Kick-off: six-legged walking robot kit

Schools and college labs that teach robotics want a walking robot that their students can program, load with sensors and repair. We will build a six-legged hexapod with a camera head, 400 a year.

What it must do:
- Walk on dry, level indoor floors with 0.3 kg of added sensors on its back. It may never depend on momentum to stay up. Keep 40 mm free under the body, for cable covers and mat edges.
- Weigh no more than 3 kg without the payload. It stands within 600 × 600 mm and is no taller than 270 mm, for the lab's lockers.
- Run 0.6 h on a charge at an average 45 W. The labs own 12.6 V, 2 A chargers with 5.5 × 2.1 mm plugs, so the supply is 11.1 V nominal.
- Look at least 80° to each side, 25° down and 50° up, and measure the distance to what is ahead. The head must take a 10 N push at the camera.
- Carry the course's computer, a Jetson Nano on its carrier: 100 × 80 mm, 29 mm high with its cooler, 5 V and 10 W, with M2.5 holes on 86 × 58 mm. Protect it from above, but keep its sockets within reach.
- Stop all drives at one touch on the robot's back while the computer runs on. A broken wire in that circuit must also stop them.
- Let a class change the battery, or one leg, with hand tools and without splitting the body.

We have an assembly room, an electronics bench and a small workshop. Within reach are the usual subcontractors for machining, castings, mouldings, printing, extrusions, sheet work, springs, turned parts and circuit boards, and catalogue suppliers for drives and fasteners.

The designer's answer:

**What one leg has to carry**

I budget 2.75 kg for the robot. With the payload that is 3.05 kg, or 29.9 N. "Never depend on momentum" means three feet down at every instant, so I walk in tripods: the middle leg of one side with the two corner legs of the other. The lone middle leg then sets the load case.

I put the middle hips 93 mm from the centreline and the corner hips at 60 across and 118 along, pointing out at 45°. With the feet 70 mm outboard of the lift axes, the middle foot is 209 mm out and the corner feet 142. The middle leg takes 142/(142 + 209) of the weight, 12.1 N. For a centred mass the nearest edge of the support triangle is about 80 mm away at the end of a 50 mm step.

**Three joints a leg, and where the feet go**

Two joints a leg would save six drives. But a foot that only swings about the hip, 116 mm out, leaves its straight track by 2.7 mm in half a step and has to scrape. Three joints keep it planted, so I need 18 drives. I choose one bought double-shaft bus servo for all of them: 40 × 20 × 40 mm, 55 g, metal gears, two ball bearings, 1.0 N m rated and 2.7 N m at stall. An idler opposite the horn lets every fork be held on both sides.

The links are 46 mm from swing to lift, 75 mm to the knee and 137 mm to the centre of the foot pad. In a wide stand the middle foot is about 105 mm outboard of its lift axis. On six feet that is harmless, at 0.6 N m or less, but on three it asks 12.3 N × 0.105 m = 1.29 N m, over the rating. So the robot first draws its feet in, two at a time, to 70 mm. For about 1.5 s four feet share the weight, and the farthest, 123 mm out, asks 7.5 × 0.123 = 0.92 N m. At the end of a step the lever is 72.7 mm, and the lift servo gives 12.1 × 0.0727 = 0.88 N m. The knee needs up to about 0.4 N m. The swing servo only moves the body along: at 1 m/s² that is 3 N over three legs, 0.12 N m each. Raising a foot 16 mm takes the lift joint to about 78° and the knee to 127° on the body's low side, just inside their 80° and 135°.

**A body that holds servos by both ends**

A single 1.5 mm plate would be the lightest body, but it would take each middle hip's moment, 12.1 N × 0.119 m = 1.44 N m, in bending, where thin sheet is weakest. Two decks 40 mm apart turn it into a pair of 36 N forces in their own planes. The swing servo is clamped between them, three screws above and two below. Each lobe has an open seat, so a finished leg slides in from outside.

Four vented side channels and two end channels hold the decks apart. The front one carries the ultrasonic module; the rear one carries the rocker switch and the charge socket.

The bottom deck has a 90 × 150 mm hatch, closed by a tray on which the battery is clamped. The driver board stands above it on 30 mm spacers, with its sockets and fuse facing down. Four tray screws and one plug bring the battery out on its tray; four more open its clamp. The price is two side rails only 11 mm wide, which the side channels stiffen.

**Folded legs**

At 2,400 of each leg piece a year, laser-cut and folded 5052-H32 suits every link: no dedicated dies, and every inner bend radius equals the sheet's thickness. Milled links would need thick stock for what are thin walls.

- The hip bracket is one 2 mm cross with two ears folded back over the swing servo and two forward round the lift servo. Two U-brackets back to back would double the web and add screws. A diamond window passes the lead.
- The thigh is a 1.5 mm channel with the lift and knee servos tail to tail. It is 40.5 mm wide inside, which leaves 0.25 mm a side for bend scatter; the screws draw the walls in.
- The shin is one 1.5 mm folding, 51 mm inside at the knee and about 35 at the ankle. A folded bridge and foot, both 2 mm so that they take M2 threads, tie its side plates together. A rubber dome is the sole.

All six legs use the same sheet pieces and servos, so a lab needs one set of spares.

**The head**

Two micro servos, 0.05 N m rated, turn and tilt the head. Even if the neck and head's whole 90 g sat at the head's largest horizontal offset, 46 mm, tilting would need 0.041 N m. Neck base, yoke and cradle are printed in PA12: one each per robot, with pockets and undercuts that would complicate a mould. The two head shells are seen and handled, so they are ABS mouldings, drawn straight apart.

A push at the camera would pull on the pan servo's output. I give the yoke a collar over the base's 20 mm rim and fill the 0.7 mm gap with a shim, leaving 0.2. If the tilt joint holds, a 10 N push still puts at least 10 × 106.5 / 10 = 107 N of pull on the output, but little bending.

**The computer under its guard**

The computer stands on 3 mm bushes. A folded guard spans it, 3 mm clear of the fins, or 1 mm under the touch key and the charge gauge. Five of its six legs are screwed to the deck; the sixth ends at its shoulder so that plugs reach the sockets.

**Power, leads and the stop**

The pack is 3S, 11.1 V and 3,200 mAh: 35.5 Wh. A small voltage drop in the charging path leaves 35, so 35/45 = 0.78 h. A 2,600 mAh pack would give 0.63 h when fresh, but only 0.51 h once aged to 80%. The larger one is 31 mm high, which leaves 7 mm between its clamp and the top deck for the switch and charge leads; the rear legs' leads pass beside it. Each leg has one three-wire chain from the driver board through swing, lift and knee servo. Its plugs bear 3 A and three servos at rated torque take 2.8 A, so an electronic breaker for each leg trips above 3 A. The hip lead has a slack loop through the bracket's window. On the left legs a clip keeps the knee lead within 18 mm of the knee axis, because the shin's web passes at 20.2.

The touch key on the guard is energised to run. The drives' power transistor needs its 3.3 V, so a touch, a pulled plug or a broken core cuts the drives by wire. The computer has its own branch and stays on.

**Putting it together**

Servos are addressed and centred first. The bottom deck gets the driver board and channels, the top deck the computer and neck. Legs are built aside, slid in and held by five screws each. The guard follows, then all the driver board's leads are plugged in through the open hatch, the battery's last, and the tray closes it. Joint zeros are trimmed in software.

**Check against the brief**

- 400 a year: met; only the head shells need moulds.
- Payload 0.3 kg: met with the feet drawn in, at 0.88 N m against 1.0 rated, as long as the whole mass lies within 19 mm of the midline. The robot can't walk in its wide stand.
- Three-foot balance: met for a centred mass; to be tested with sensors mounted off centre.
- 40 mm underneath: met, about 45 mm at the hip leads' loops with the body tilted 2.5°.
- 3 kg: not shown yet. The estimated 2.75 kg leaves only 8%, so the first robot has to be weighed, and its sheet pieces lightened if it is over.
- 600 × 600 × 270 mm: met, about 510 × 505 mm standing and 242 mm at the head's highest tilt.
- 0.6 h: to be tested, on a fresh pack and on an aged one. Fully emptied, a fresh pack gives 0.78 h on paper, and one aged to 80% still gives 35 × 0.8 / 45 = 0.62 h.
- Charger: met, through the rear 5.5 × 2.1 mm socket; a full 3S pack stands at 12.6 V.
- View: met, 90° to each side, 30° down and 60° up. Distance sensing: met by the HC-SR04 in the front plate, which reads from 0.02 to 4 m.
- 10 N at the camera: missed. It makes 10 × 0.063 = 0.63 N m about the tilt axis, against 0.16 at stall, so the head gives way and drives the servo's gears. Before release both head joints need a slip clutch and end stops, which bear the push at the tilt and spare the leads at the pan, and the neck base a split lip, screwed on round the yoke's collar, that takes the pull off the pan servo's output. The head must then be centred again after a slip, and the new neck still has to be tested at 10 N. At what torque the clutches slip, and how they and the lip fit round the two servo horns, has to be worked out; the model lacks the slip clutches, end stops and split lip.
- Sockets within reach: met, the guard's short leg ends about 7 mm above the tallest. Computer protected from above: covered, but how far a leaning hand bends the guard into its 1 mm gap, and whether the fan cools 10 W under the plate, must be tested.
- Stop: met, also for a broken wire. It is a touch key, not an emergency button, and the servos have no brakes, so the body sinks when power goes, and the hip leads' loops land first. Bumpers under the body must keep it off them; they aren't in the model yet.
- Battery and leg changes: met. A leg takes five screws, and its lead is unplugged through the hatch.

Other weak spots: I estimate 93 MPa in the hip bracket while walking, still to be tested, and at servo stall the edge of its waist reaches yield: 93 × 2.7 / 0.88 = 285 MPa against 193. The bracket needs thicker sheet or a smaller window before release. Neighbouring legs can cross within their ±45° of swing, so the firmware must keep them apart. The servos are not sealed.

design.py (build123d, millimetres) builds the pieces and their assembly, and ends with product, the parts list, where each made piece names the folder of its shop programs. Its other words: bodies: what moves as one, the first standing still; joins: how the copies of a body hold; joints: a tree, each at 0 in the pose drawn; cables: drawn only; order: each copy with the way it comes from, and how far; show: about six seconds of the product at work; yearly: how many are made in a year; spec: the ratings, loads, sizes and flows of such a product; drives: what moves each axis; tools: tool points with their payload; balances: it walks, flies, swims or balances. Part 1 of 3:

FILE: design.py
"""Six-legged walking robot: 18 bus servos in folded aluminium legs, and a camera head on a pan-tilt neck."""

from collections import defaultdict
from math import acos, atan2, cos, degrees, hypot, radians, sin, tan

from build123d import *


# ---- Sheet and screws
SHEET, THICK_SHEET = 1.5, 2  # the thick one for the hip brackets, and for the bridges and feet, which are tapped
BEND_R = SHEET  # every bend has one thickness as its inner radius
BEND_OUT = SHEET + BEND_R
M1_6, M2, M2_5, M3 = 1.6, 2, 2.5, 3
CLEAR = {M1_6: 1.9, M2: 2.4, M2_5: 2.9, M3: 3.4}
PAN_HEAD = {M1_6: (3.2, 1.3), M2: (4, 1.6), M2_5: (5, 2.1), M3: (5.6, 2.4)}  # ISO 7045: across, high
BUTTON_HEAD = (5.7, 1.65)  # ISO 7380 M3
CLINCH_HOLE, CLINCH_SHANK, CLINCH_BODY = 4.2, 0.9, (6.3, 1.5)  # self-clinching nuts M2.5 and M3
TAPPER, TAPPER_HEAD, TAPPER_PILOT, TAPPER_CLEAR = 2.2, (4.2, 1.8), 1.7, 2.5

# ---- Leg servo: z is its axis, horn up, and its tail points to -x
SERVO_L, SERVO_W, SERVO_H, SERVO_NOSE, SERVO_EDGE = 40, 20, 40, 10, 1
BAND_TOP, BAND_BOTTOM = 6, -8
BOSS_D, BOSS_HOLE = 12.6, 13
FRONT_HOLES = [(-21.5, -7), (-21.5, 7), (-27.5, 0)]
REAR_HOLES = [(-27, -7), (-27, 7)]
CASE_SCREWS = [(-12.5, -7.3), (-12.5, 7.3)]
SERVO_HOLE_DEPTH = 5
SPLINE_D, SPLINE_TEETH, SPLINE_TOP = 5.9, 25, 24.4  # standard 25T servo spline
JOURNAL_D, JOURNAL_END = 6, 15
STUB_D, STUB_END = 5, -24.5
DISC_D, DISC_CIRCLE, DISC_GAP, DISC_LEAD_IN = 20, 14, 0.4, 0.8
IDLER_FLOAT = 0.3  # on its stub the idler slides so far out and DISC_GAP in: a fork goes on with 0.4 of play, and may be folded 0.3 wide
HORN_FACE, IDLER_FACE = 26, -25
SOCKET_W, SOCKET_H, SOCKET_DEPTH, SOCKET_X = 8.5, 4.5, 6, -4.5
PLUG_W, PLUG_H, PLUG_OUT, PLUG_GRIP = 6.9, 3.2, 2, 0.05
BUS_LEAD, BUS_LEAD_W = 1.6, 4.8  # flat, 3 x 0.34 mm2
CLIP, CLIP_WALL, CLIP_AT = (8, 10), 1, (-14, -13.5)  # a stick-on clip for that lead on the case's side: its sizes, and its x and z

# ---- Links: x runs along the link, y along its hinges
FORK = HORN_FACE - IDLER_FACE
SERVO_SHIFT = -(HORN_FACE + IDLER_FACE) / 2
HIP_L, THIGH_L = 46, 75
EAR_W, EAR_HOLE, HIP_WEB, HIP_WAIST_R = 22, 8, 21.5, 10
HIP_WINDOW, HIP_WINDOW_R = 20.5, 5
CHANNEL_L, CHANNEL_TOP = 40, SERVO_W / 2 + SHEET  # the servos seat on the channel's roof
CHANNEL_PLAY = 0.25  # on each side of the servos, for the scatter of a bend; their screws draw the walls in
SHIN_HALF, SHIN_HEAD, SHIN_CHAMFER, SHIN_TOP = 13.5, 14.5, 7, 14.5
WEB_FROM, WEB_TO, RELIEF = 15.5, 46, 1.5
SLOT_W, SLOT_PITCH, SLOT_LENGTHS = 4, 8, (14, 29, 14)
CROOK_AT, CROOK, TOE_IN, NOTCH = 44.5, 30, 6, 0.8
CROOK_W = 2 * SHIN_HALF / cos(radians(CROOK))
CALF, ANKLE = (24, 7), (78, 12.5)  # inner edge of the lower shin: along, across
BRIDGE_FROM, BRIDGE_L, BRIDGE_FLANGE, BRIDGE_SCREWS, BRIDGE_SCREW_IN, BRIDGE_PROUD = 19.5, 34, 8.5, (25, 46), 5.5, 2.5
CHEVRON_W, CHEVRON_H, CHEVRON_DIP = 18, 9, 5.5
SOLE_AT, SOLE_W, FOOT_FLARE, FOOT_FLANGE, FOOT_SCREW_AT, FOOT_SCREW_PITCH = 88.5, 17, 50, 11.5, 73, 9
FOOT_L = CROOK_W - ANKLE[1]
PAD_R, PAD_H, PAD_THREAD = 7, 6, 4  # rubber dome with a brass nut; it keeps the sole off the floor up to 42 degrees of tilt

# ---- Body: z = 0 is the plane of the lift axes, the front is -y
CORNER_HIP, MIDDLE_HIP, CORNER_ANGLE = (60, 118), 93, 45
DECK_UNDER = SERVO_SHIFT + SERVO_H / 2
DECK_TOP = DECK_UNDER + SHEET
BELLY_IN = SERVO_SHIFT - SERVO_H / 2
BELLY = BELLY_IN - SHEET
DECK_X, DECK_Y, LOBE_W, LOBE_ROOT, LOBE_NECK = 56, 108, 21, 34, 80
WALL_X, WALL_Y, WALL_L, WALL_SCREW_X, WALL_SCREW_PITCH, WALL_FLANGE = 57.5, 60, 48, 50, 29, 9
VENT_L, VENT_W, VENT_PITCH, VENT_SLANT = 24, 4, 12, 60
END_Y, END_L, END_SCREW_Y, END_SCREW_PITCH, END_FLANGE = 111, 50, 100.5, 34, 12
CAN_D, CAN_H, CAN_PITCH, SONAR_BOARD, SONAR_HOLES = 16, 12, 26, (45, 20, 1.6), (41, 16.5)  # HC-SR04
CRYSTAL, CRYSTAL_UP = (10, 3.8, 3.5), 6.5
SONAR_WASHER = (2, 4, 1)  # keeps its solder off the plate: bore, outside, thick
SWITCH_X, SWITCH_BODY, JACK_X, JACK_D = -10, (19, 12.7), 13, 8
WIRE_SLOT, WIRE_SLOT_AT, GROMMET_WALL = (36, 14), (6, -37), 1.5
RECEPTACLE = (3.2, 6.5, 17)  # insulated, for the switch's 4.8 tabs
SWITCH_DEPTH, SWITCH_TAB, SWITCH_TAB_PITCH = 11, (0.8, 4.8, 6.1), 7
COMPUTER, COMPUTER_Y, COMPUTER_HOLES = (80, 100, 1.6), 29, [(x, y) for x in (-22, 36) for y in (-46, 40)]  # Jetson Nano carrier
COMPUTER_PORTS = [(-36, 9, 11), (-21, 16, 15), (-4, 15, 13.5), (11.5, 14, 15.5), (27, 14, 15.5)]  # y, width, height
COMPUTER_PINS, MODULE_H, COOLER_H, COMPUTER_BUSH = 2, 9.4, 16, (5, 3)  # 29 high in all, on nylon bushes: across, high
HEADER_AT, HEADER_BASE, HEADER_PIN, HEADER_PLUG, PIN_PITCH = (7, -45.5), (50.8, 5.1, 2.5), (0.64, 6), (51.2, 5.1, 14), 2.54  # 2 x 20 square pins
HEADER_KEYS = (27, 38)  # two unused pins, one in each row, are clipped off, and the plug's cavities for them are stopped
SPACER_H, SPACER_AF = 30, 5
DRIVER, DRIVER_Y, DRIVER_HOLE_IN = (88, 90, 1.6), -40, 4  # its parts face down, toward the hatch
DRIVER_PORTS = {  # the middles of its connectors, seen from below
    "left front": (-38, -29), "left middle": (-38, -6), "left rear": (-38, 17), "right front": (38, -29), "right middle": (38, -6), "right rear": (38, 17),
    "battery": (-24, 32), "charge": (-28.5, 21), "switch": (26, 24.5), "computer": (19, 16), "pan": (17, 40.5), "tilt": (29, 40.5), "sonar": (0, -40), "guard": (25, 33)}
XH_PITCH, VH_PITCH, XT60_PITCH = 2.5, 3.96, 7.2  # JST XH, JST VH and XT60
DRIVER_PADS = {  # a connector's pitch, and its nets from pad 1 on; the pads count up with the board's +x
    "battery": (XT60_PITCH, ["GND", "BAT"]), "charge": (XH_PITCH, ["CHARGE", "GND"]), "switch": (VH_PITCH, ["TO_SWITCH", "VSYS"]),
    "computer": (XH_PITCH, ["+5V_PC", "+5V_PC", "GND", "GND", "TX_PC", "RX_PC"]), "pan": (XH_PITCH, ["GND", "+5V", "PAN"]), "tilt": (XH_PITCH, ["GND", "+5V", "TILT"]),
    "sonar": (XH_PITCH, ["+5V_PC", "TRIG", "ECHO_5V", "GND"]), "guard": (XH_PITCH, ["VSYS", "GND", "+3V3", "KEY", "GND"])}
BATTERY, BATTERY_Y, CUSHION = (43, 84, 31), 50, (36, 36, 2)  # it lies across the body
FOAM = 3  # the cushion before it is squeezed
CLAMP_W, CLAMP_FLANGE, CLAMP_TAB, CLAMP_SCREWS = 40, 11, (24, 12), (61, 26)
HATCH, HATCH_TONGUE, HATCH_EAR = (90, 150), (43, 176), 10
TRAY, TRAY_CORNER, TRAY_SCREWS, TRAY_PILOT = (93.5, 184), 8, (57, 168), 6

# ---- Guard over the computer: z = 0 is the top of the deck
GUARD_TOP, WING_RISE, LEG_LEAN = 34.5, 18, 2
WING_TIP_W, LEG_W, LEG_SHOULDER, GUARD_FOOT = 19, 28, 10, (14, 10)
MIDDLE_WING = (22, 42, 19)  # root from the centre, width there, length
CORNER_WING = (40, 26, 17)
CORNER_WING_ANGLE, CORNER_WING_OFFSET, GUARD_SCREW_OUT = 28, 28.5, 4.2
KEY_D, KEY_HOLE, GAUGE_Y, GAUGE_SCREWS, GAUGE_BAR = 15, 12.2, 26.5, 26.5, (3, 5, 5)
UNDER_BACK = 2  # how far key and gauge reach under the guard's back

# ---- Micro servo: z is its axis, z = 0 the top of its gear cap, and its tail points to -x
MICRO_L, MICRO_W, MICRO_H, MICRO_NOSE, MICRO_CAP, MICRO_GAP = 23, 12, 24, 6, 4, 0.3
MICRO_EAR, MICRO_EAR_T, MICRO_EAR_L, MICRO_HOLE_PITCH = -10, 2, 33, 28
MICRO_MID = MICRO_NOSE - MICRO_L / 2
MICRO_HOLES = [(MICRO_MID + side * MICRO_HOLE_PITCH / 2, 0) for side in (-1, 1)]
MICRO_SPLINE_D, MICRO_TEETH, MICRO_SPLINE_TOP = 4.8, 20, 3.3  # standard 20T servo spline
MICRO_HORN_D, MICRO_HORN_T, MICRO_HUB_D, MICRO_HUB_TOP, MICRO_HORN_PITCH = 17, 1.5, 7, 4, 13
PAN_ARM_L, PAN_ARM_W = 32, 5

# ---- Neck: the pan axis is z, and z = 0 the top of the deck
PAN_Y, TILT_Z = -68, 51
BASE_D, BASE_H, BASE_FLOOR, BASE_BORE, PAN_ACCESS = 20, 7.5, 3, 17.6, 5
COLLAR_PLAY = 0.7  # between the yoke's collar and the base's rim; two prints, the servo and its horn scatter it by 0.45
NECK_SHIM = (8, BASE_D, 0.5)  # bore, outside, thick: picked by feeler gauge to leave 0.2 of that play, it takes the collar when the head is knocked
PAN_CAP = BASE_FLOOR + MICRO_HORN_T + MICRO_HUB_TOP
YOKE_Z = PAN_CAP - MICRO_EAR
YOKE_IN, YOKE_WALL, YOKE_FRONT, YOKE_BACK = 15.5, 2.5, -28, 13
YOKE_OUT = YOKE_IN + YOKE_WALL
LEDGE, LEDGE_HOLE = (16, 5, 2), 2.2  # under the shelf's front: wide, long, thick
KEEL_W, SHELF_Z, SHELF_W, ARM_Z, ARM_R = 20, 24, 22, 30, 9.5
TILT_CAP = YOKE_OUT - MICRO_HUB_TOP
PIVOT_D, PIVOT_L, PIVOT_THREAD, PIVOT_HOLE = 4, 4, 4.5, 4.4  # DIN 923 M3
INSERT = {M2: (3, 3), M3: (4, 4)}  # heat-set inserts: hole, length
HORN_PAD = (5, 1)  # behind the tilt horn: wide, thick
CHEEK_T, CRADLE_WALL, CRADLE_PLAY, PRINT_PLAY = 4.5, 2, 0.5, 0.3
CHEEK_X = CRADLE_PLAY - YOKE_IN
APRON_Y, APRON_W, APRON_Z, APRON_CHAMFER, APRON_BLEND = -28, 30, (7, 21), 3, 1
POST_W, POST_Y, POST_SLOT = 22, (-15.8, -7), (18, 2, 24.5, 4)
POST_RIB = (1.5, 1, 6)  # at each end of the slot: wide, proud, high

# ---- Head: its origin lies on the lens axis, where the two shells meet
HEAD_AT = (0, -17, 63)  # from the tilt axis
HEAD_WALL, HEAD_FACE, HEAD_BACK = 1.6, -11.5, 18.5
HEAD_RIM = [(13.5, 19.5), (18, 11), (17.5, -9), (15.5, -24)]  # half outlines: x, z
HEAD_FRONT = [(13, 19.2), (17.5, 11), (14.5, -9), (15, -23.5)]
HEAD_NAPE = [(13.2, 16), (17.7, 7), (17.2, -9), (15.2, -23.7)]
HEAD_REAR = [(13, 0), (16.5, -3), (15.5, -14), (14, -19)]
NAPE_Y = 9
HOOD_Y, HOOD = -6, [(13.8, 20.1), (18.6, 11.1), (18.4, 2)]  # a raised band over the crown and down both temples
HOOD_FRONT = [(13.7, 20), (18.5, 11), (18.2, 2.2)]
CREST = 0.7  # the band rises to a ridge in the middle of the crown
BROW = [(0, 9.5, 4, 18, 3), (17.5, 11.5, 1.2, 18, 0.5)]  # at x: lower edge and how far out, upper edge and how far out
CHIN = [(0, -22, 4, -11, 4), (17.5, -18, 1, -12, 1)]
LENS_D, LENS_RING_D, LENS_RING_H, LAMP_D, LAMP_Z = 11, 15.5, 3, 3, 13.5
LENS_STEPS, LENS_STEP = (9, 6.5, 4), 0.5  # the rings that step down to the glass
CAMERA, CAMERA_HOLES, CAMERA_SOCKET, TONGUE_T = (27, 30, 1.2), 19, (8, 4, 3), 3.5
HEAD_BOSS_D, HEAD_WELL_D, BUSH_D, BUSH_IN, BUSH_Z, USB_LEAD = 5.2, 4.8, 7.5, 2, -8, 3.4
WELL_FLOOR = CAMERA[2] + TONGUE_T + HEAD_WALL

# ---- Stance
ROLL, PITCH, PAN, RIDE = -2.5, 1, 2, 83.5
SWUNG = defaultdict(int, {"left front": 1})
LEGS = {  # hip axis, the way the leg points, bend of the knee
    "left front": (CORNER_HIP[0], -CORNER_HIP[1], -CORNER_ANGLE, 91),
    "left middle": (MIDDLE_HIP, 0, 0, 90),
    "left rear": (*CORNER_HIP, CORNER_ANGLE, 92),
    "right front": (-CORNER_HIP[0], -CORNER_HIP[1], CORNER_ANGLE - 180, 86),
    "right middle": (-MIDDLE_HIP, 0, 180, 99),
    "right rear": (-CORNER_HIP[0], CORNER_HIP[1], 180 - CORNER_ANGLE, 91),
}
SWING_RANGE, LIFT_RANGE, KNEE_RANGE, PAN_RANGE, TILT_RANGE = 45, 80, 135, 90, (-30, 60)

BELOW = (Align.CENTER, Align.CENTER, Align.MAX)
ABOVE = (Align.CENTER, Align.CENTER, Align.MIN)
ONWARD = (Align.MIN, Align.CENTER)
FLIP = Rot(180, 0, 0)


# ---- Folding. A panel lies on its place from z = 0 to its thickness; at an edge, x runs off the panel.
def folded(edge, angle, thick=SHEET):
    """The place of the panel beyond a bend at this edge; a positive angle folds toward +z."""
    centre = 2 * thick if angle > 0 else -thick
    return edge * Pos(0, 0, centre) * Rot(0, -angle, 0) * Pos(0, 0, -centre)


def bend(edge, width, angle, thick=SHEET):
    """Adds the bend to the part being built, and gives the place of the next panel."""
    with BuildSketch(Plane(edge * Plane.YZ.location)) as section:
        Rectangle(width, thick, align=(Align.CENTER, Align.MIN))
    hinge = Plane(edge * Pos(0, 0, 2 * thick if angle > 0 else -thick))
    revolve(section.sketch, Axis(hinge.origin, hinge.y_dir * (-1 if angle > 0 else 1)), abs(angle))
    return folded(edge, angle, thick)


def panel(place, sketch, thick=SHEET):
    extrude(place * sketch, thick, dir=Plane(place).z_dir)


def flange(length, width, holes=(), d=0, corner=2):
    """A flat that runs on from a bend, with round outer corners and holes."""
    with BuildSketch() as flat:
        Rectangle(length, width, align=ONWARD)
        if corner:
            fillet(flat.vertices().group_by(Axis.X)[-1], corner)
        if holes:
            with Locations(*holes):
                Circle(d / 2, mode=Mode.SUBTRACT)
    return flat.sketch


def both_sides(half):
    """An outline from its half at +x, listed from the top down."""
    return [(-x, y) for x, y in half] + half[::-1]


def flat_shape(points):
    """A polygon whose face looks up, whichever way its corners run."""
    turning = sum(a[0] * b[1] - b[0] * a[1] for a, b in zip(points, points[1:] + points[:1]))
    with BuildSketch() as shape:
        Polygon(*(points if turning > 0 else points[::-1]), align=None)
    return shape.sketch


def grid(pitch_x, pitch_y, x=0, y=0):
    return [(x + i * pitch_x / 2, y + j * pitch_y / 2) for i in (-1, 1) for j in (-1, 1)]


def xy(place):
    return place.position.X, place.position.Y


# ---- Places that the pieces share
DISC_HOLES = [(DISC_CIRCLE / 2, 0), (0, DISC_CIRCLE / 2), (-DISC_CIRCLE / 2, 0), (0, -DISC_CIRCLE / 2)]
HIPS = {leg: Pos(x, y) * Rot(0, 0, way) for leg, (x, y, way, _) in LEGS.items()}
SOCKET_Z = BAND_BOTTOM - SOCKET_H / 2
SOCKETS = {  # z points out of the socket
    "nose": Plane((SERVO_NOSE, 0, SOCKET_Z), (0, 1, 0), (1, 0, 0)).location,
    1: Plane((SOCKET_X, SERVO_W / 2, SOCKET_Z), (-1, 0, 0), (0, 1, 0)).location,
    -1: Plane((SOCKET_X, -SERVO_W / 2, SOCKET_Z), (1, 0, 0), (0, -1, 0)).location,
}
ACROSS = Rot(90, 0, 0)  # a lift or knee axis on its link: z points to the horn
THIGH_SERVOS = [ACROSS * Rot(0, 0, 180) * Pos(0, 0, SERVO_SHIFT), Pos(THIGH_L, 0, 0) * ACROSS * Pos(0, 0, SERVO_SHIFT)]
CHANNEL = Pos(THIGH_L / 2, -SERVO_SHIFT, 0)

SHIN_EDGE = Pos((WEB_FROM + WEB_TO) / 2, FORK / 2 - BEND_R, SHIN_TOP - SHEET) * Rot(0, 0, 90)
SHIN_SIDE = Plane((0, FORK / 2, 0), (1, 0, 0), (0, 1, 0)).location  # its y points to the shin's inner edge
TOE_EDGE = SHIN_SIDE * Pos(CROOK_AT, SHIN_HALF) * Rot(0, 0, CROOK) * Pos(0, -CROOK_W / 2)
TOE = folded(TOE_EDGE, -TOE_IN) * Pos(0, CROOK_W / 2)
LOWER_SHIN = Pos(CROOK_AT, 0, -SHIN_HALF) * Rot(0, CROOK, 0)


def calf_half(along):
    """Half the room between the shin's side plates, so far below the crook."""
    return FORK / 2 - BEND_R * (1 - cos(radians(TOE_IN))) - (along - BEND_R * sin(radians(TOE_IN))) * tan(radians(TOE_IN))


BRIDGE_MID = BRIDGE_FROM + BRIDGE_L / 2
BRIDGE = LOWER_SHIN * Pos(BRIDGE_MID, 0, CROOK_W + BRIDGE_PROUD)
FOOT = LOWER_SHIN * Pos(SOLE_AT, 0, CROOK_W - FOOT_L / 2) * Plane(origin=(0, 0, 0), x_dir=(0, 1, 0), z_dir=(-1, 0, 0)).location
BRIDGE_HOLES = [(along, BRIDGE_SCREW_IN - CROOK_W) for along in BRIDGE_SCREWS]
FOOT_HOLES = [(FOOT_SCREW_AT, FOOT_L / 2 - CROOK_W + side * FOOT_SCREW_PITCH / 2) for side in (-1, 1)]

WALLS = [Pos(i * WALL_X, j * WALL_Y, SERVO_SHIFT) * Rot(0, 0, 90 * i) for i in (1, -1) for j in (-1, 1)]
FRONT_END, REAR_END = Pos(0, -END_Y, SERVO_SHIFT), Pos(0, END_Y, SERVO_SHIFT) * Rot(0, 0, 180)
WALL_HOLES = [p for j in (-1, 1) for p in grid(2 * WALL_SCREW_X, WALL_SCREW_PITCH, 0, j * WALL_Y)]
END_HOLES = grid(END_SCREW_PITCH, 2 * END_SCREW_Y)
FRAME_HOLES = WALL_HOLES + END_HOLES
DRIVER_HOLES = grid(DRIVER[0] - 2 * DRIVER_HOLE_IN, DRIVER[1] - 2 * DRIVER_HOLE_IN)
SPACER_HOLES = [(x, DRIVER_Y + y) for x, y in DRIVER_HOLES]
CLAMP_HOLES = grid(*CLAMP_SCREWS[::-1], 0, BATTERY_Y)
TRAY_HOLES = grid(*TRAY_SCREWS)
COMPUTER_NUTS = [(x, COMPUTER_Y + y) for x, y in COMPUTER_HOLES]
HEADER_PINS = {pin: ((9.5 - (pin - 1) // 2) * PIN_PITCH, (pin % 2 - 0.5) * PIN_PITCH) for pin in range(1, 41) if pin not in HEADER_KEYS}
MICRO_HORN_HOLES = [(side * MICRO_HORN_PITCH / 2, 0) for side in (-1, 1)]
HEAD_HOLES = grid(CAMERA_HOLES, CAMERA_HOLES)

GUARD_PLATE = Pos(0, 0, GUARD_TOP - SHEET)
WINGS = [(Rot(0, 0, way), MIDDLE_WING) for way in (0, 180)] + [
    (Rot(0, 0, way + side * CORNER_WING_ANGLE) * Pos(0, side * CORNER_WING_OFFSET), CORNER_WING) for way in (0, 180) for side in (-1, 1)]
PORT_WING = WINGS[1]  # its leg ends at the shoulder, over the computer's sockets
LEGGED_WINGS = [wing for wing in WINGS if wing is not PORT_WING]


def guard_leg(way, wing):
    """The length of the guard's leg under a wing, and the place of its foot."""
    top = folded(folded(GUARD_PLATE * way * Pos(wing[0], 0), WING_RISE) * Pos(wing[2], 0), LEG_LEAN - 90 - WING_RISE)
    length = folded(top, 90 - LEG_LEAN).position.Z / cos(radians(LEG_LEAN))
    return length, folded(top * Pos(length, 0), 90 - LEG_LEAN)


GUARD_HOLES = [xy(Pos(0, COMPUTER_Y) * guard_leg(*w)[1] * Pos(GUARD_SCREW_OUT, 0)) for w in LEGGED_WINGS]
ACCESSORY_HOLES = [(x, -y) for x, y in GUARD_HOLES if y > 2 * COMPUTER_Y]

PAN_SERVO = Pos(0, 0, PAN_CAP) * Rot(0, 0, 90) * FLIP
TILT_SERVO = Plane((TILT_CAP, 0, 0), (0, 0, -1), (1, 0, 0)).location
TILT_HORN = Plane((TILT_CAP, 0, TILT_Z), (0, 1, 0), (1, 0, 0)).location
FACING = Rot(90, 0, 0)  # z points forward, y up


# ================= Folded and flat pieces =================
def disc_pattern():
    """The holes by which a fork is screwed to a horn or an idler."""
    with BuildSketch() as holes:
        Circle(EAR_HOLE / 2)
        with Locations(*DISC_HOLES):
            Circle(CLEAR[M2_5] / 2)
    return holes.sketch


def ear(reach):
    with BuildSketch() as flat:
        Rectangle(reach, EAR_W, align=ONWARD)
        with Locations((reach, 0)):
            Circle(EAR_W / 2)
            add(disc_pattern(), mode=Mode.SUBTRACT)
    return flat.sketch


def make_hip_bracket():
    """A cross: two ears fold back over the swing servo, two forward round the lift servo."""
    web = Plane.YZ.offset(HIP_WEB).location
    half = FORK / 2 - THICK_SHEET
    with BuildPart() as bracket:
        with BuildSketch(Plane(web)) as cross:
            Rectangle(2 * half, EAR_W)
            Rectangle(EAR_W, 2 * half)
            fillet(cross.vertices().sort_by_distance((0, 0, 0))[:4], HIP_WAIST_R)
            RectangleRounded(HIP_WINDOW, HIP_WINDOW, HIP_WINDOW_R, rotation=45, mode=Mode.SUBTRACT)
        extrude(amount=THICK_SHEET)
        for way in (90, 270):
            panel(bend(web * Rot(0, 0, way) * Pos(half, 0), EAR_W, -90, THICK_SHEET), ear(HIP_WEB - THICK_SHEET), THICK_SHEET)
        for way in (0, 180):
            panel(bend(web * Rot(0, 0, way) * Pos(half, 0), EAR_W, 90, THICK_SHEET), ear(HIP_L - HIP_WEB - 2 * THICK_SHEET), THICK_SHEET)
    return bracket.part


def channel_holes():
    """Where the screws of the lift and knee servos pass the channel's sides; z points out."""
    return [CHANNEL.inverse() * servo * Pos(x, y, side * (SERVO_H / 2 + CHANNEL_PLAY + SHEET)) * Rot(90 - 90 * side, 0, 0)
            for servo in THIGH_SERVOS for side, holes in ((1, FRONT_HOLES), (-1, REAR_HOLES)) for x, y in holes]


def make_thigh_channel():
    top, half = Pos(0, 0, CHANNEL_TOP - SHEET), SERVO_H / 2 + CHANNEL_PLAY - BEND_R
    with BuildPart() as channel:
        with BuildSketch(Plane(top)):
            Rectangle(CHANNEL_L, 2 * half)
        extrude(amount=SHEET)
        for way in (90, 270):
            side = bend(top * Rot(0, 0, way) * Pos(half, 0), CHANNEL_L, -90)
            panel(side, flange(CHANNEL_TOP - BEND_OUT + SERVO_W / 2, CHANNEL_L, corner=1))
        with Locations(*channel_holes()):
            Hole(CLEAR[M2] / 2, SHEET)
    return channel.part


def make_shin():
    """One folding: the slotted web, and two side plates that toe in below the crook."""
    root = BEND_OUT - SHIN_TOP
    inner, outer = Vector(CROOK_AT, SHIN_HALF), Vector(CROOK_AT + 2 * SHIN_HALF * tan(radians(CROOK)), -SHIN_HALF)
    along, across = Vector(NOTCH, 0), (outer - inner).normalized() * NOTCH
    upper = [(SHIN_CHAMFER - SHIN_HEAD, SHIN_HALF), (-SHIN_HEAD, SHIN_HALF - SHIN_CHAMFER), (-SHIN_HEAD, SHIN_CHAMFER - SHIN_HALF), (SHIN_CHAMFER - SHIN_HEAD, -SHIN_HALF),
             (WEB_FROM, -SHIN_HALF), (WEB_FROM, root), (WEB_TO, root), (WEB_TO, -SHIN_HALF),
             *((p.X, p.Y) for p in (outer - 2 * along, outer - across, inner + across, inner - along))]
    lower = [(0, -NOTCH), (NOTCH, 0), (CALF[0], -CALF[1]), (ANKLE[0], -ANKLE[1]), (ANKLE[0], -CROOK_W), (NOTCH, -CROOK_W), (0, NOTCH - CROOK_W)]
    with BuildPart() as shin:
        with BuildSketch(Plane.XY.offset(SHIN_TOP - SHEET)):
            with Locations((WEB_FROM, 0)):
                Rectangle(WEB_TO - WEB_FROM, FORK / 2 - BEND_R, align=(Align.MIN, Align.MIN))
        extrude(amount=SHEET)
        bend(SHIN_EDGE, WEB_TO - WEB_FROM, -90)
        with BuildSketch(Plane(SHIN_SIDE)) as side:
            add(flat_shape(upper))
            fillet(side.vertices().sort_by(Axis.X)[:4], 3)
            with Locations((WEB_FROM - RELIEF / 2, -SHIN_HALF), (WEB_TO + RELIEF / 2, -SHIN_HALF)):
                SlotCenterToCenter(2 * (SHIN_HALF + root + RELIEF / 2), RELIEF, rotation=90, mode=Mode.SUBTRACT)
            add(disc_pattern(), mode=Mode.SUBTRACT)
        extrude(amount=SHEET)
        bend(TOE_EDGE, CROOK_W - 2 * NOTCH, -TOE_IN)
        with BuildSketch(Plane(TOE)) as calf:
            add(flat_shape(lower))
            fillet(calf.vertices().group_by(Axis.X)[-1], 1.5)
            with Locations(*BRIDGE_HOLES, *FOOT_HOLES):
                Circle(CLEAR[M2] / 2, mode=Mode.SUBTRACT)
        extrude(amount=SHEET)
        mirror(about=Plane.XZ)
        with BuildSketch(Plane.XY.offset(SHIN_TOP)):
            for k, length in enumerate(SLOT_LENGTHS):
                with Locations(((WEB_FROM + WEB_TO) / 2 + (k - 1) * SLOT_PITCH, 0)):
                    SlotOverall(length, SLOT_W, rotation=90)
        extrude(amount=-SHEET, mode=Mode.SUBTRACT)
    return shin.part


def calf_screws(holes):
    """Places on the outside of both side plates, in the shin's coordinates; z points out."""
    near = [Plane(TOE * Pos(x, y, SHEET)) for x, y in holes]
    other = lambda v: (v.X, -v.Y, v.Z)
    return [p.location for p in near] + [Plane(other(p.origin), other(p.x_dir), other(p.z_dir)).location for p in near]


def make_shin_bridge():
    half, slope = calf_half(BRIDGE_MID) - 2 * THICK_SHEET / cos(radians(TOE_IN)), BRIDGE_L / 2 * tan(radians(TOE_IN))
    width, face = BRIDGE_L / cos(radians(TOE_IN)), Pos(0, 0, -THICK_SHEET)
    with BuildPart() as bridge:
        with BuildSketch(Plane(face)):
            Polygon((-BRIDGE_L / 2, -half - slope), (BRIDGE_L / 2, slope - half), (BRIDGE_L / 2, half - slope), (-BRIDGE_L / 2, half + slope), align=None)
            with Locations((-(CHEVRON_H + CHEVRON_DIP) / 2, 0)):
                Polygon((0, -CHEVRON_W / 2), (CHEVRON_H, -CHEVRON_W / 2), (CHEVRON_H + CHEVRON_DIP, 0), (CHEVRON_H, CHEVRON_W / 2), (0, CHEVRON_W / 2), (CHEVRON_DIP, 0),
                        align=None, mode=Mode.SUBTRACT)
        extrude(amount=THICK_SHEET)
        for side in (-1, 1):
            panel(bend(face * Pos(0, side * half) * Rot(0, 0, side * (90 - TOE_IN)), width, -90, THICK_SHEET), flange(BRIDGE_FLANGE, width), THICK_SHEET)
        with Locations(*[BRIDGE.inverse() * p for p in calf_screws(BRIDGE_HOLES)]):
            Hole(M2 / 2, SHEET + THICK_SHEET + 0.5)
    return bridge.part


def make_foot():
    """A sole, two flanks that flare up from it, and two flanges inside the shin's tips."""
    rest = 90 - TOE_IN - FOOT_FLARE
    short = folded(folded(Pos(SOLE_W / 2, 0), FOOT_FLARE, THICK_SHEET), rest, THICK_SHEET).position
    flank = (calf_half(SOLE_AT - short.Z) - short.X) / (cos(radians(FOOT_FLARE)) - sin(radians(FOOT_FLARE)) * tan(radians(TOE_IN)))
    with BuildPart() as foot:
        with BuildSketch():
            Rectangle(SOLE_W, FOOT_L)
            Circle(CLEAR[M2_5] / 2, mode=Mode.SUBTRACT)
        extrude(amount=THICK_SHEET)
        for way in (0, 180):
            flare = bend(Rot(0, 0, way) * Pos(SOLE_W / 2, 0), FOOT_L, FOOT_FLARE, THICK_SHEET)
            panel(flare, flange(flank, FOOT_L, corner=0), THICK_SHEET)
            panel(bend(flare * Pos(flank, 0), FOOT_L, rest, THICK_SHEET), flange(FOOT_FLANGE, FOOT_L), THICK_SHEET)
        with Locations(*[FOOT.inverse() * p for p in calf_screws(FOOT_HOLES)]):
            Hole(M2 / 2, SHEET + THICK_SHEET + 0.5)
    return foot.part


def deck_outline():
    """A waist with six lobes; each has an open seat that a servo's boss slides into"""
    corner, half = HIPS["left rear"], LOBE_W / 2
    tips = [xy(corner * Pos(half, side * half)) for side in (1, -1)]
    quarter = [(tips[0][0] - tips[0][1] + DECK_Y, DECK_Y), *tips, (DECK_X, tips[1][1] - tips[1][0] + DECK_X), (DECK_X, LOBE_ROOT), (LOBE_NECK, half), (MIDDLE_HIP + half, half)]
    with BuildSketch() as deck:
        add(flat_shape(both_sides(quarter + [(x, -y) for x, y in quarter[::-1]])))
        fillet(deck.vertices(), 3)
        with Locations(*HIPS.values()):
            Circle(BOSS_HOLE / 2, mode=Mode.SUBTRACT)
            Rectangle(LOBE_W, BOSS_HOLE, align=ONWARD, mode=Mode.SUBTRACT)
        mouths = [(hip * Pos(half, side * BOSS_HOLE / 2)).position for hip in HIPS.values() for side in (-1, 1)]
        fillet([deck.vertices().sort_by_distance(mouth)[0] for mouth in mouths], 0.8)
        with Locations(*FRAME_HOLES):
            Circle(CLEAR[M3] / 2, mode=Mode.SUBTRACT)
    return deck.sketch


def make_top_deck():
    with BuildPart() as deck:
        with BuildSketch():
            add(deck_outline())
            with Locations(*[hip * Pos(*p) for hip in HIPS.values() for p in FRONT_HOLES]):
                Circle(CLEAR[M2] / 2, mode=Mode.SUBTRACT)
            with Locations(*ACCESSORY_HOLES):
                Circle(CLEAR[M2_5] / 2, mode=Mode.SUBTRACT)
            with Locations(*GUARD_HOLES, *COMPUTER_NUTS):
                Circle(CLINCH_HOLE / 2, mode=Mode.SUBTRACT)
            with Locations((0, PAN_Y)):
                Circle(PAN_ACCESS / 2, mode=Mode.SUBTRACT)
                with Locations(*MICRO_HORN_HOLES):
                    Circle(CLEAR[M2] / 2, mode=Mode.SUBTRACT)
            with Locations(WIRE_SLOT_AT):
                SlotOverall(*WIRE_SLOT, mode=Mode.SUBTRACT)
        extrude(amount=SHEET)
    return deck.part


def make_bottom_deck():
    with BuildPart() as deck:
        with BuildSketch():
            add(deck_outline())
            with Locations(*[hip * Pos(*p) for hip in HIPS.values() for p in REAR_HOLES]):
                Circle(CLEAR[M2] / 2, mode=Mode.SUBTRACT)
            with Locations(*SPACER_HOLES):
                Circle(CLEAR[M2_5] / 2, mode=Mode.SUBTRACT)
            with Locations(*TRAY_HOLES):
                Circle(CLINCH_HOLE / 2, mode=Mode.SUBTRACT)
            add(hatch(), mode=Mode.SUBTRACT)
        extrude(amount=SHEET)
    return deck.part


def hatch():
    """The opening through which the battery comes up, and the driver board's sockets and fuse are reached; two ears carry the board's rear spacers"""
    with BuildSketch() as opening:
        Rectangle(*HATCH)
        Rectangle(*HATCH_TONGUE)
        with Locations((0, SPACER_HOLES[-1][1])), GridLocations(HATCH[0], 0, 2, 1):
            Rectangle(2 * HATCH_EAR, HATCH_EAR, mode=Mode.SUBTRACT)
        fillet(opening.vertices(), 2)
    return opening.sketch


def make_belly_tray():
    """The battery's door: it closes the hatch with four screws of its own, and the heads of the spacers' screws locate it"""
    with BuildPart() as tray:
        with BuildSketch() as flat:
            Rectangle(*TRAY)
            chamfer(flat.vertices(), TRAY_CORNER)
            fillet(flat.vertices(), 5)
            with Locations(*SPACER_HOLES):
                Circle(TRAY_PILOT / 2, mode=Mode.SUBTRACT)
            with Locations(*CLAMP_HOLES, *TRAY_HOLES):
                Circle(CLEAR[M3] / 2, mode=Mode.SUBTRACT)
        extrude(amount=SHEET)
    return tray.part


def deck_spacer(length, depth, screw_in, screw_pitch, openings):
    """A channel between the decks: its face is y = 0, and its two flanges, with holes for clinch nuts, run to +y."""
    web, half = FACING * Pos(0, 0, -SHEET), SERVO_H / 2 - BEND_OUT
    with BuildPart() as channel:
        with BuildSketch(Plane(web)):
            Rectangle(length, 2 * half)
            add(openings, mode=Mode.SUBTRACT)
        extrude(amount=SHEET)
        for way in (90, 270):
            holes = [(screw_in - BEND_OUT, side * screw_pitch / 2) for side in (-1, 1)]
            panel(bend(web * Rot(0, 0, way) * Pos(half, 0), length, -90), flange(depth, length, holes, CLINCH_HOLE, corner=6))
    return channel.part


def make_side_wall():
    with BuildSketch() as vents:
        with GridLocations(VENT_PITCH, 0, 3, 1):
            SlotOverall(VENT_L, VENT_W, rotation=VENT_SLANT)
    return deck_spacer(WALL_L, WALL_FLANGE, WALL_X - WALL_SCREW_X, WALL_SCREW_PITCH, vents.sketch)


def make_front_plate():
    with BuildSketch() as openings:  # for an HC-SR04 ultrasonic module
        with GridLocations(CAN_PITCH, 0, 2, 1):
            Circle(CAN_D / 2 + 0.3)
        with Locations((0, CRYSTAL_UP)):
            SlotOverall(CRYSTAL[0] + 0.6, CRYSTAL[1] + 0.6)
        with Locations(*grid(*SONAR_HOLES)):
            Circle(CLEAR[M1_6] / 2)
    return deck_spacer(END_L, END_FLANGE, END_Y - END_SCREW_Y, END_SCREW_PITCH, openings.sketch)


def make_rear_plate():
    with BuildSketch() as openings:  # for a 19 x 13 snap-in rocker switch and a 5.5 x 2.1 socket
        with Locations((SWITCH_X, 0)):
            Rectangle(SWITCH_BODY[0] + 0.2, SWITCH_BODY[1] + 0.2)
        with Locations((JACK_X, 0)):
            Circle(JACK_D / 2 + 0.1)
    return deck_spacer(END_L, END_FLANGE, END_Y - END_SCREW_Y, END_SCREW_PITCH, openings.sketch)


def make_battery_clamp():
    """A hat over the battery with a tab at each end; it presses through a foam cushion"""
    roof = BATTERY[2] + CUSHION[2]
    top, half, end = Pos(0, 0, roof), BATTERY[0] / 2 + 0.5 - BEND_R, BATTERY[1] / 2 + 0.5 - BEND_R
    with BuildPart() as clamp:
        with BuildSketch(Plane(top)):
            Rectangle(2 * half, CLAMP_W)
            Rectangle(CLAMP_TAB[0], 2 * end)
        extrude(amount=SHEET)
        for way in (0, 180):
            side = bend(top * Rot(0, 0, way) * Pos(half, 0), CLAMP_W, -90)
            drop = roof - BEND_R - BEND_OUT
            panel(side, flange(drop, CLAMP_W, corner=0))
            panel(bend(side * Pos(drop, 0), CLAMP_W, 90), flange(CLAMP_FLANGE, CLAMP_W))
            panel(bend(top * Rot(0, 0, way + 90) * Pos(end, 0), CLAMP_TAB[0], -90), flange(CLAMP_TAB[1], CLAMP_TAB[0]))
        with Locations(*[(x, y, SHEET) for x, y in grid(*CLAMP_SCREWS)]):
            Hole(CLINCH_HOLE / 2, SHEET)
    return clamp.part


def make_guard():
    """A spider over the computer: six wings rise from its back, and fold down into five legs with feet and one short one."""
    roots = [xy(way * Pos(wing[0], side * wing[1] / 2)) for way, wing in WINGS for side in (-1, 1)]
    with BuildPart() as guard:
        with BuildSketch(Plane(GUARD_PLATE)):
            add(flat_shape(sorted(roots, key=lambda p: atan2(p[1], p[0]))))
            Circle(KEY_HOLE / 2, mode=Mode.SUBTRACT)
            with Locations((0, GAUGE_Y)):
                with GridLocations(GAUGE_BAR[2], 0, 4, 1):
                    Rectangle(*GAUGE_BAR[:2], mode=Mode.SUBTRACT)
                with GridLocations(GAUGE_SCREWS, 0, 2, 1):
                    Circle(CLEAR[M2] / 2, mode=Mode.SUBTRACT)
        extrude(amount=SHEET)
        for way, wing in WINGS:
            (root, width, reach), tip, drop = wing, WING_TIP_W / 2, guard_leg(way, wing)[0]
            rise = bend(GUARD_PLATE * way * Pos(root, 0), width, WING_RISE)
            panel(rise, flat_shape([(0, -width / 2), (reach, -tip), (reach, tip), (0, width / 2)]))
            leg = bend(rise * Pos(reach, 0), WING_TIP_W, LEG_LEAN - 90 - WING_RISE)
            if way is PORT_WING[0]:
                panel(leg, flange(LEG_SHOULDER, WING_TIP_W))
                continue
            edge = [(0, tip), (LEG_SHOULDER, LEG_W / 2), (drop, GUARD_FOOT[0] / 2)]
            panel(leg, flat_shape(edge + [(x, -y) for x, y in edge[::-1]]))
            foot = bend(leg * Pos(drop, 0), GUARD_FOOT[0], 90 - LEG_LEAN)
            panel(foot, flange(GUARD_FOOT[1], GUARD_FOOT[0], [(GUARD_SCREW_OUT, 0)], CLEAR[M3], corner=4))
    return guard.part


def make_driver_board():
    with BuildPart() as board:
        with BuildSketch():
            RectangleRounded(*DRIVER[:2], 3)
            with Locations(*DRIVER_HOLES):
                Circle(1.35, mode=Mode.SUBTRACT)
        extrude(amount=DRIVER[2])
    return board.part


# ================= Neck and head =================
def make_neck_base():
    """A cup that holds the pan servo's horn on the deck; the horn's arms lie in two notches, and the rim carries the shim under the yoke's collar."""
    with BuildPart() as base:
        Cylinder(BASE_D / 2, BASE_H, align=ABOVE)
        with Locations((0, 0, BASE_H)):
            CounterBoreHole(PAN_ACCESS / 2, BASE_BORE / 2, BASE_H - BASE_FLOOR)
        with Locations(*[(x, y, BASE_FLOOR) for x, y in MICRO_HORN_HOLES]):
            Hole(CLEAR[M2] / 2, BASE_FLOOR)
        chamfer(base.edges().filter_by(GeomType.CIRCLE).group_by(Axis.Z)[-1].sort_by(SortBy.RADIUS)[-1], 0.3)
        with Locations((0, 0, BASE_FLOOR)):
            Box(PAN_ARM_L, PAN_ARM_W + 2 * PRINT_PLAY, BASE_H, align=ABOVE, mode=Mode.SUBTRACT)
    return base.part


def micro_window(length=MICRO_L, open_side=0):
    """Room for a micro servo's case, or for its ears; it may run out to one side."""
    with BuildSketch() as window:
        with Locations((MICRO_MID, open_side / 2)):
            Rectangle(length + 2 * PRINT_PLAY, MICRO_W + 2 * PRINT_PLAY + open_side)
    return window.sketch


def micro_cap(play=0):
    with BuildSketch() as cap:
        Circle(MICRO_W / 2 - 0.2 + play)
        with Locations((-MICRO_W / 2, 0)):
            Circle(2.7 + play)
    return cap.sketch


def make_yoke():
    """A shelf with two arms that lean back to the tilt axis. The pan servo drops into it cap first, so that its lead stays above."""
    floor = SHELF_Z + YOKE_WALL
    section = [(YOKE_IN, TILT_Z + ARM_R), (YOKE_OUT, TILT_Z + ARM_R), (YOKE_OUT, ARM_Z - 1), (SHELF_W / 2 + 1, SHELF_Z)]
    with BuildPart() as yoke:
        with BuildSketch(Plane.XZ):
            add(flat_shape([(SHELF_W / 2, floor), (YOKE_IN, ARM_Z), *section, (-SHELF_W / 2 - 1, SHELF_Z), *[(-x, z) for x, z in section[2::-1]], (-YOKE_IN, ARM_Z), (-SHELF_W / 2, floor)]))
        extrude(amount=-YOKE_FRONT, both=True)
        with BuildSketch(Plane.YZ):
            with BuildLine():
                Polyline((YOKE_FRONT, ARM_Z + 2), (YOKE_FRONT, SHELF_Z), (ARM_R, SHELF_Z))
                CenterArc((0, TILT_Z), ARM_R, 0, 180)
            make_hull()
        extrude(amount=YOKE_OUT, both=True, mode=Mode.INTERSECT)
        with BuildSketch(Plane.XY.offset(YOKE_Z)):
            with Locations((0, MICRO_MID)):
                RectangleRounded(KEEL_W, 2 * (YOKE_BACK - MICRO_MID), 1.5)
        extrude(amount=SHELF_Z - YOKE_Z)
        with BuildSketch(Plane.XY.offset(YOKE_Z)):
            with Locations((0, 2 * MICRO_MID - YOKE_BACK)):
                RectangleRounded(LEDGE[0], 2 * LEDGE[1], 1)
                with Locations((0, -LEDGE[1] / 2)):
                    Circle(LEDGE_HOLE / 2, mode=Mode.SUBTRACT)
        extrude(amount=-LEDGE[2])
        with BuildSketch(Plane.XY.offset(YOKE_Z)):  # a socket round the servo's gear case, and the collar under it
            with Locations((0, MICRO_MID)):
                RectangleRounded(MICRO_W + 2 * (PRINT_PLAY + CRADLE_WALL), 2 * (YOKE_BACK - MICRO_MID), 1.5)
        extrude(amount=PAN_CAP + MICRO_CAP - PRINT_PLAY - YOKE_Z)
        with Locations((0, 0, BASE_H + COLLAR_PLAY)):
            Cylinder(BASE_D / 2, YOKE_Z - BASE_H - COLLAR_PLAY, align=ABOVE)
        seat = PAN_SERVO * Pos(0, 0, MICRO_EAR + MICRO_EAR_T)
        extrude(seat * micro_window(MICRO_EAR_L), floor, dir=(0, 0, 1), mode=Mode.SUBTRACT)
        extrude(PAN_SERVO * Pos(0, 0, PRINT_PLAY - MICRO_CAP) * micro_window(), floor, dir=(0, 0, 1), mode=Mode.SUBTRACT)
        extrude(PAN_SERVO * micro_cap(PRINT_PLAY), MICRO_CAP, both=True, mode=Mode.SUBTRACT)
        with Locations(*[seat * FLIP * Pos(*p) for p in MICRO_HOLES]):
            Hole(TAPPER_PILOT / 2, SERVO_HOLE_DEPTH)
        with BuildSketch(Plane.YZ.offset(YOKE_IN)):
            with Locations((0, TILT_Z)):
                SlotCenterToCenter(MICRO_HORN_PITCH, HORN_PAD[0])
        extrude(amount=-HORN_PAD[1])
        with BuildSketch(Plane.YZ.offset(YOKE_OUT)):  # the horn's hub, and the way in for the servo's spline
            with Locations((0, TILT_Z)):
                Circle(MICRO_HUB_D / 2 + PRINT_PLAY)
                Rectangle(MICRO_SPLINE_D + 2 * PRINT_PLAY, ARM_R + 1, align=(Align.CENTER, Align.MIN))
                with Locations(*MICRO_HORN_HOLES):
                    Circle(INSERT[M2][0] / 2)
        extrude(amount=-YOKE_WALL - HORN_PAD[1], mode=Mode.SUBTRACT)
        with Locations(Plane.YZ.offset(-YOKE_IN).location * Pos(0, TILT_Z)):
            Hole(PIVOT_HOLE / 2, YOKE_WALL)
    return yoke.part

def make_cradle():
    """Holds the tilt servo behind an apron, and carries the head on a post; its origin is on the tilt axis. The servo slides in from behind, with its lead."""
    left, seat = CHEEK_X, TILT_CAP + MICRO_EAR
    half, (low, top) = MICRO_W / 2 + PRINT_PLAY + CRADLE_WALL, APRON_Z
    ear_from, ear_to = -MICRO_MID - MICRO_EAR_L / 2 - 0.5, -MICRO_MID + MICRO_EAR_L / 2 + 0.5
    chin = HEAD_AT[2] + HEAD_RIM[-1][1] - CRADLE_PLAY
    with BuildPart() as cradle:
        with BuildSketch(Plane.XZ.offset(-APRON_Y)) as apron:
            with Locations((0, low)):
                Rectangle(APRON_W, top - low, align=(Align.CENTER, Align.MIN))
            chamfer(apron.vertices().group_by(Axis.Y)[0], APRON_CHAMFER)
        extrude(amount=APRON_Y + half - CRADLE_WALL)
        fillet(cradle.edges().group_by(Axis.Y)[0], APRON_BLEND)
        with BuildSketch(Plane.XY.offset(top - CRADLE_WALL)):
            with Locations((0, APRON_Y + CRADLE_WALL)):
                Rectangle(APRON_W - 2 * CRADLE_WALL, -APRON_Y, align=(Align.CENTER, Align.MIN))
        extrude(amount=low - top, mode=Mode.SUBTRACT)
        with BuildSketch(Plane.YZ.offset(left)):  # a pocket round the servo, with the pivot's cheek as its floor
            with Locations((0, -half)):
                RectangleRounded(2 * half, top + half, 2, align=(Align.CENTER, Align.MIN))
        extrude(amount=seat - left)
        with BuildSketch(Plane.YZ.offset(seat)):
            with Locations((0, ear_from)):
                RectangleRounded(2 * half, ear_to - ear_from, 2, align=(Align.CENTER, Align.MIN))
        extrude(amount=-SERVO_HOLE_DEPTH)
        face = TILT_SERVO * Pos(0, 0, MICRO_EAR)
        extrude(face * micro_window(open_side=half), seat - left - CHEEK_T, dir=(-1, 0, 0), mode=Mode.SUBTRACT)
        with BuildSketch(Plane.XY):  # the servo's lead leaves below
            with Locations((left + CHEEK_T, half / 2)):
                Rectangle(seat - SERVO_HOLE_DEPTH - left - CHEEK_T, MICRO_W + 2 * PRINT_PLAY + half, align=ONWARD)
        extrude(amount=-half, mode=Mode.SUBTRACT)
        with Locations(*[face * Pos(*p) for p in MICRO_HOLES]):
            Hole(TAPPER_PILOT / 2, SERVO_HOLE_DEPTH)
        with Locations(Plane.YZ.offset(left + CHEEK_T)):
            Hole(INSERT[M3][0] / 2, CHEEK_T)
        with BuildSketch(Plane.XZ.offset(-POST_Y[0])):
            with Locations((0, top)):
                Rectangle(POST_W, chin - top, align=(Align.CENTER, Align.MIN))
        extrude(amount=POST_Y[0] - POST_Y[1])
        with Locations((0, POST_Y[0], top)), GridLocations(POST_W - POST_RIB[0], 0, 2, 1):
            Box(*POST_RIB, align=(Align.CENTER, Align.MAX, Align.MIN))
        with Locations((0, POST_Y[0], POST_SLOT[2])):
            Box(POST_SLOT[0], 2 * POST_SLOT[3], POST_SLOT[1], mode=Mode.SUBTRACT)
        with Locations((0, POST_Y[0], chin - 7.5)):
            Box(POST_SLOT[0], 1.2, 1, mode=Mode.SUBTRACT)
        with BuildSketch(Plane.XZ.offset(-POST_Y[0])):  # the tongue that the head's shells clamp
            screws = HEAD_AT[2] - CAMERA_HOLES / 2
            with Locations((0, chin)):
                Rectangle(POST_W, screws - chin, align=(Align.CENTER, Align.MIN))
            with Locations((0, screws)):
                SlotCenterToCenter(CAMERA_HOLES, HEAD_BOSS_D + 1)
                with GridLocations(CAMERA_HOLES, 0, 2, 1):
                    Circle(TAPPER_CLEAR / 2, mode=Mode.SUBTRACT)
        extrude(amount=-TONGUE_T)
    return cradle.part


def head_loft(*rows, wall=0):
    """A faceted body through half outlines, each given with its y; with wall, the room inside it."""
    with BuildPart() as body:
        for y, half in rows:
            with BuildSketch(Plane.XZ.offset(-y)):
                top, *sides, bottom = half
                add(flat_shape(both_sides([(top[0] - wall * 0.7, top[1] - wall), *[(x - wall, z) for x, z in sides], (bottom[0] - wall, bottom[1] + wall)])))
        loft(ruled=True)
    return body.part


def visor(rows, lower, upper, wall):
    """The brow or the chin: a ridge down the middle, and bevels that run out at lower and upper."""
    face = HEAD_FACE + wall
    with BuildPart() as ridge:
        for x, z0, out0, z1, out1 in [(-rows[1][0], *rows[1][1:]), *rows]:
            with BuildSketch(Plane.YZ.offset(x)):
                add(flat_shape([(face, (lower or z0 - 0.5) + wall), (face - out0, z0 + wall), (face - out1, z1 - wall), (face, upper - wall)]))
        loft(ruled=True)
        slim = [(x - 0.4, z) for x, z in HEAD_FRONT]
        add(head_loft((face, HEAD_FRONT), (face - 4.5, slim), wall=wall), mode=Mode.INTERSECT)
    return ridge.part


def crest(wall=0):
    """The ridge on the hood; with wall, the room under it."""
    with BuildPart() as ridge:
        for y, (x, z) in ((HOOD_Y + wall, HOOD_FRONT[0]), (0, HOOD[0])):
            with BuildSketch(Plane.XZ.offset(-y)):
                half, eaves = x - 2 * wall - CREST, z - 1.5 * wall
                add(flat_shape([(-half, eaves), (0, eaves + CREST), (half, eaves), (0, eaves - CREST)]))
        loft(ruled=True)
    return ridge.part


def face_body(wall=0):
    """The front of the head with its hood, brow and chin; with wall, the room behind it."""
    face = HEAD_FACE + wall
    with BuildPart() as body:
        add(head_loft((face, HEAD_FRONT), (0, HEAD_RIM), wall=wall))
        add(visor(BROW, None, HEAD_FRONT[0][1], wall))
        add(visor(CHIN, HEAD_FRONT[-1][1], HEAD_FRONT[-2][1], wall))
        if not wall:
            add(head_loft((HOOD_Y, HOOD_FRONT), (0, HOOD)))
            add(crest())
            with Locations(Plane.XZ.offset(-face)):
                Cone(LENS_RING_D / 2, LENS_RING_D / 2 - 0.5, LENS_RING_H, align=ABOVE)
    return body.part


def make_head_front():
    with BuildPart() as room:
        add(face_body(HEAD_WALL))
        fillet([e for e in room.edges() if HEAD_FACE / 2 < e.center().Y < -1 and abs(e.center().Z) > HEAD_RIM[1][1] + HEAD_WALL], HEAD_WALL / 2)
    with BuildPart() as shell:
        add(face_body())
        add(room.part, mode=Mode.SUBTRACT)
        add(crest(HEAD_WALL), mode=Mode.SUBTRACT)
        with BuildSketch(Plane.XZ):
            with Locations(*HEAD_HOLES):
                Circle(TAPPER - 0.2)
        extrude(amount=3 - HEAD_FACE, taper=-0.6)
        add(face_body(), mode=Mode.INTERSECT)
        with Locations(Plane.XZ.offset(-HEAD_FACE + 4.5)):
            Cone(LENS_D / 2 + 0.4, LENS_D / 2 + 0.2, 8, align=BELOW, mode=Mode.SUBTRACT)
            with Locations((0, LAMP_Z)):
                Hole(LAMP_D / 2 + 0.2, 6)
        with Locations(*[Plane.ZX.location * Pos(*p) for p in HEAD_HOLES]):
            Cone(TAPPER_PILOT / 2 - 0.1, TAPPER_PILOT / 2 + 0.07, -HEAD_FACE - HEAD_WALL, align=BELOW, mode=Mode.SUBTRACT)
    return shell.part


def nape_body():
    """The back of the head, with the wells that its screws lie in."""
    with BuildPart() as body:
        add(head_loft((0, HEAD_RIM), (NAPE_Y, HEAD_NAPE), (HEAD_BACK, HEAD_REAR)))
        with Locations(*[Plane.ZX.offset(WELL_FLOOR).location * Pos(*p) for p in HEAD_HOLES]):
            Cone(HEAD_WELL_D / 2, HEAD_WELL_D / 2 + 0.25, HEAD_BACK - WELL_FLOOR, align=ABOVE, mode=Mode.SUBTRACT)
    return body.part


def make_head_back():
    with BuildPart() as room:
        add(head_loft((0, HEAD_RIM), (NAPE_Y - 0.6, HEAD_NAPE), (HEAD_BACK - HEAD_WALL, HEAD_REAR), wall=HEAD_WALL))
        fillet(room.edges().filter_by_position(Axis.Y, 1, HEAD_BACK), HEAD_WALL / 2)
    with BuildPart() as shell:
        add(nape_body())
        add(room.part, mode=Mode.SUBTRACT)
        for x, z in HEAD_HOLES:  # wells for the screws; the lower two stand on the cradle's tongue
            start = CAMERA[2] + TONGUE_T * (z < 0)
            with Locations(Plane.ZX.offset(start).location * Pos(z, x)):
                Cone(HEAD_WELL_D / 2 + 1, HEAD_WELL_D / 2 + 1.3, HEAD_BACK - start, align=ABOVE)
        add(nape_body(), mode=Mode.INTERSECT)
        with Locations(*[Plane.ZX.offset(WELL_FLOOR).location * Pos(*p) for p in HEAD_HOLES]):
            Cylinder(TAPPER_CLEAR / 2, WELL_FLOOR, align=BELOW, mode=Mode.SUBTRACT)
        with Locations(Plane.ZX.offset(HEAD_BACK).location * Pos(BUSH_Z, 0)):  # for the lead's bush, and wide enough for its plug
            Hole(BUSH_D / 2, 2 * HEAD_WALL)
        with BuildSketch(Plane.XY.offset(HEAD_RIM[-1][1])):  # notch for the tongue
            Trapezoid(POST_W + 1, CAMERA[2] + TONGUE_T + CRADLE_PLAY, 88, align=(Align.CENTER, Align.MIN))
        extrude(amount=2 * HEAD_WALL, mode=Mode.SUBTRACT)
    return shell.part


# ================= Bought pieces =================
def screw(d, length, head, socket=False, point=0.0):
    """A screw with a domed head and its recess; it bears on z = 0, and its shank points to -z."""
    (across, high), tip = head, point or 0.12 * d
    rim = 0.15 * high if socket else 0.45 * high
    with BuildPart() as part:
        with BuildSketch(Plane.XZ):
            add(flat_shape([(0, high), (0.27 * across, high), (0.43 * across, (high + rim) / 2 + 0.08 * high), (across / 2, rim), (across / 2, 0), (d / 2, 0),
                            (d / 2, tip - length), (0.2 if point else d / 2 - tip, -length), (0, -length)]))
        revolve()
        with BuildSketch(Plane.XY.offset(high)):
            if socket:
                RegularPolygon(d / 3, 6, major_radius=False)
            else:
                Rectangle(0.5 * across, 0.12 * across)
                Rectangle(0.12 * across, 0.5 * across)
        extrude(amount=-0.55 * high, mode=Mode.SUBTRACT)
    return part.part


def make_pan_screw(d, length):
    return screw(d, length, PAN_HEAD[d])


def make_button_screw(length):
    return screw(M3, length, BUTTON_HEAD, socket=True)


def make_tapping_screw(length):
    return screw(TAPPER, length, TAPPER_HEAD, point=0.8 * TAPPER)


def make_hexagon(flats, high, thread):
    """A nut or a spacer."""
    with BuildPart() as nut:
        with BuildSketch():
            RegularPolygon(flats / 2, 6, major_radius=False)
            Circle(thread / 2, mode=Mode.SUBTRACT)
        extrude(amount=high)
    return nut.part


def make_insert(thread):
    with BuildPart() as insert:
        Cylinder(INSERT[thread][0] / 2, INSERT[thread][1], align=BELOW)
        Hole(thread / 2)
    return insert.part


def make_clinch_nut(thread):
    with BuildPart() as nut:
        Cylinder(CLINCH_BODY[0] / 2, CLINCH_BODY[1], align=ABOVE)
        Cylinder(CLINCH_HOLE / 2, CLINCH_SHANK, align=BELOW)
        Hole(thread / 2)
    return nut.part


def make_pivot_screw():
    with BuildPart() as pivot:
        Cylinder(M3 / 2, PIVOT_THREAD, align=BELOW)
        Cylinder(PIVOT_D / 2, PIVOT_L, align=ABOVE)
        with Locations((0, 0, PIVOT_L)):
            Cylinder(3.5, 1.8, align=ABOVE)
        with Locations((0, 0, PIVOT_L + 1.8)):
            Box(7, 0.8, 0.9, align=BELOW, mode=Mode.SUBTRACT)
    return pivot.part


def spline(d, teeth):
    radii = (d / 2, d / 2 - 0.25)
    return flat_shape([(radii[k % 2] * cos(radians(180 * k / teeth)), radii[k % 2] * sin(radians(180 * k / teeth))) for k in range(2 * teeth)])


def servo_section():
    with BuildSketch() as section:
        with Locations((SERVO_NOSE - SERVO_L / 2, 0)):
            RectangleRounded(SERVO_L, SERVO_W, 1.2)
    return section.sketch


def make_servo_front():
    """The gear case, with the output's boss and three tapped holes."""
    with BuildPart() as case:
        extrude(Pos(0, 0, BAND_TOP) * servo_section(), SERVO_H / 2 - BAND_TOP)
        chamfer(case.edges().group_by(Axis.Z)[-1], SERVO_EDGE)
        with Locations((0, 0, SERVO_H / 2)):
            Cylinder(BOSS_D / 2, SHEET, align=ABOVE)
            with Locations(*FRONT_HOLES):
                Hole(M2 / 2, SERVO_HOLE_DEPTH)
            with Locations(*[(SERVO_NOSE - 2, side * (SERVO_W / 2 - 2)) for side in (-1, 1)]):  # case screws in notches at the corners
                Box(4.4, 4.4, 3, align=BELOW, mode=Mode.SUBTRACT)
                with Locations((-0.1, 0, -3)):
                    Cylinder(1.6, 1.6, align=ABOVE)
        with Locations((0, 0, JOURNAL_END)):
            Cylinder(JOURNAL_D / 2 + 0.03, SERVO_H / 2, align=ABOVE, mode=Mode.SUBTRACT)
    return case.part


def make_servo_band():
    with BuildPart() as band:
        extrude(Pos(0, 0, BAND_BOTTOM) * servo_section(), BAND_TOP - BAND_BOTTOM)
    return band.part
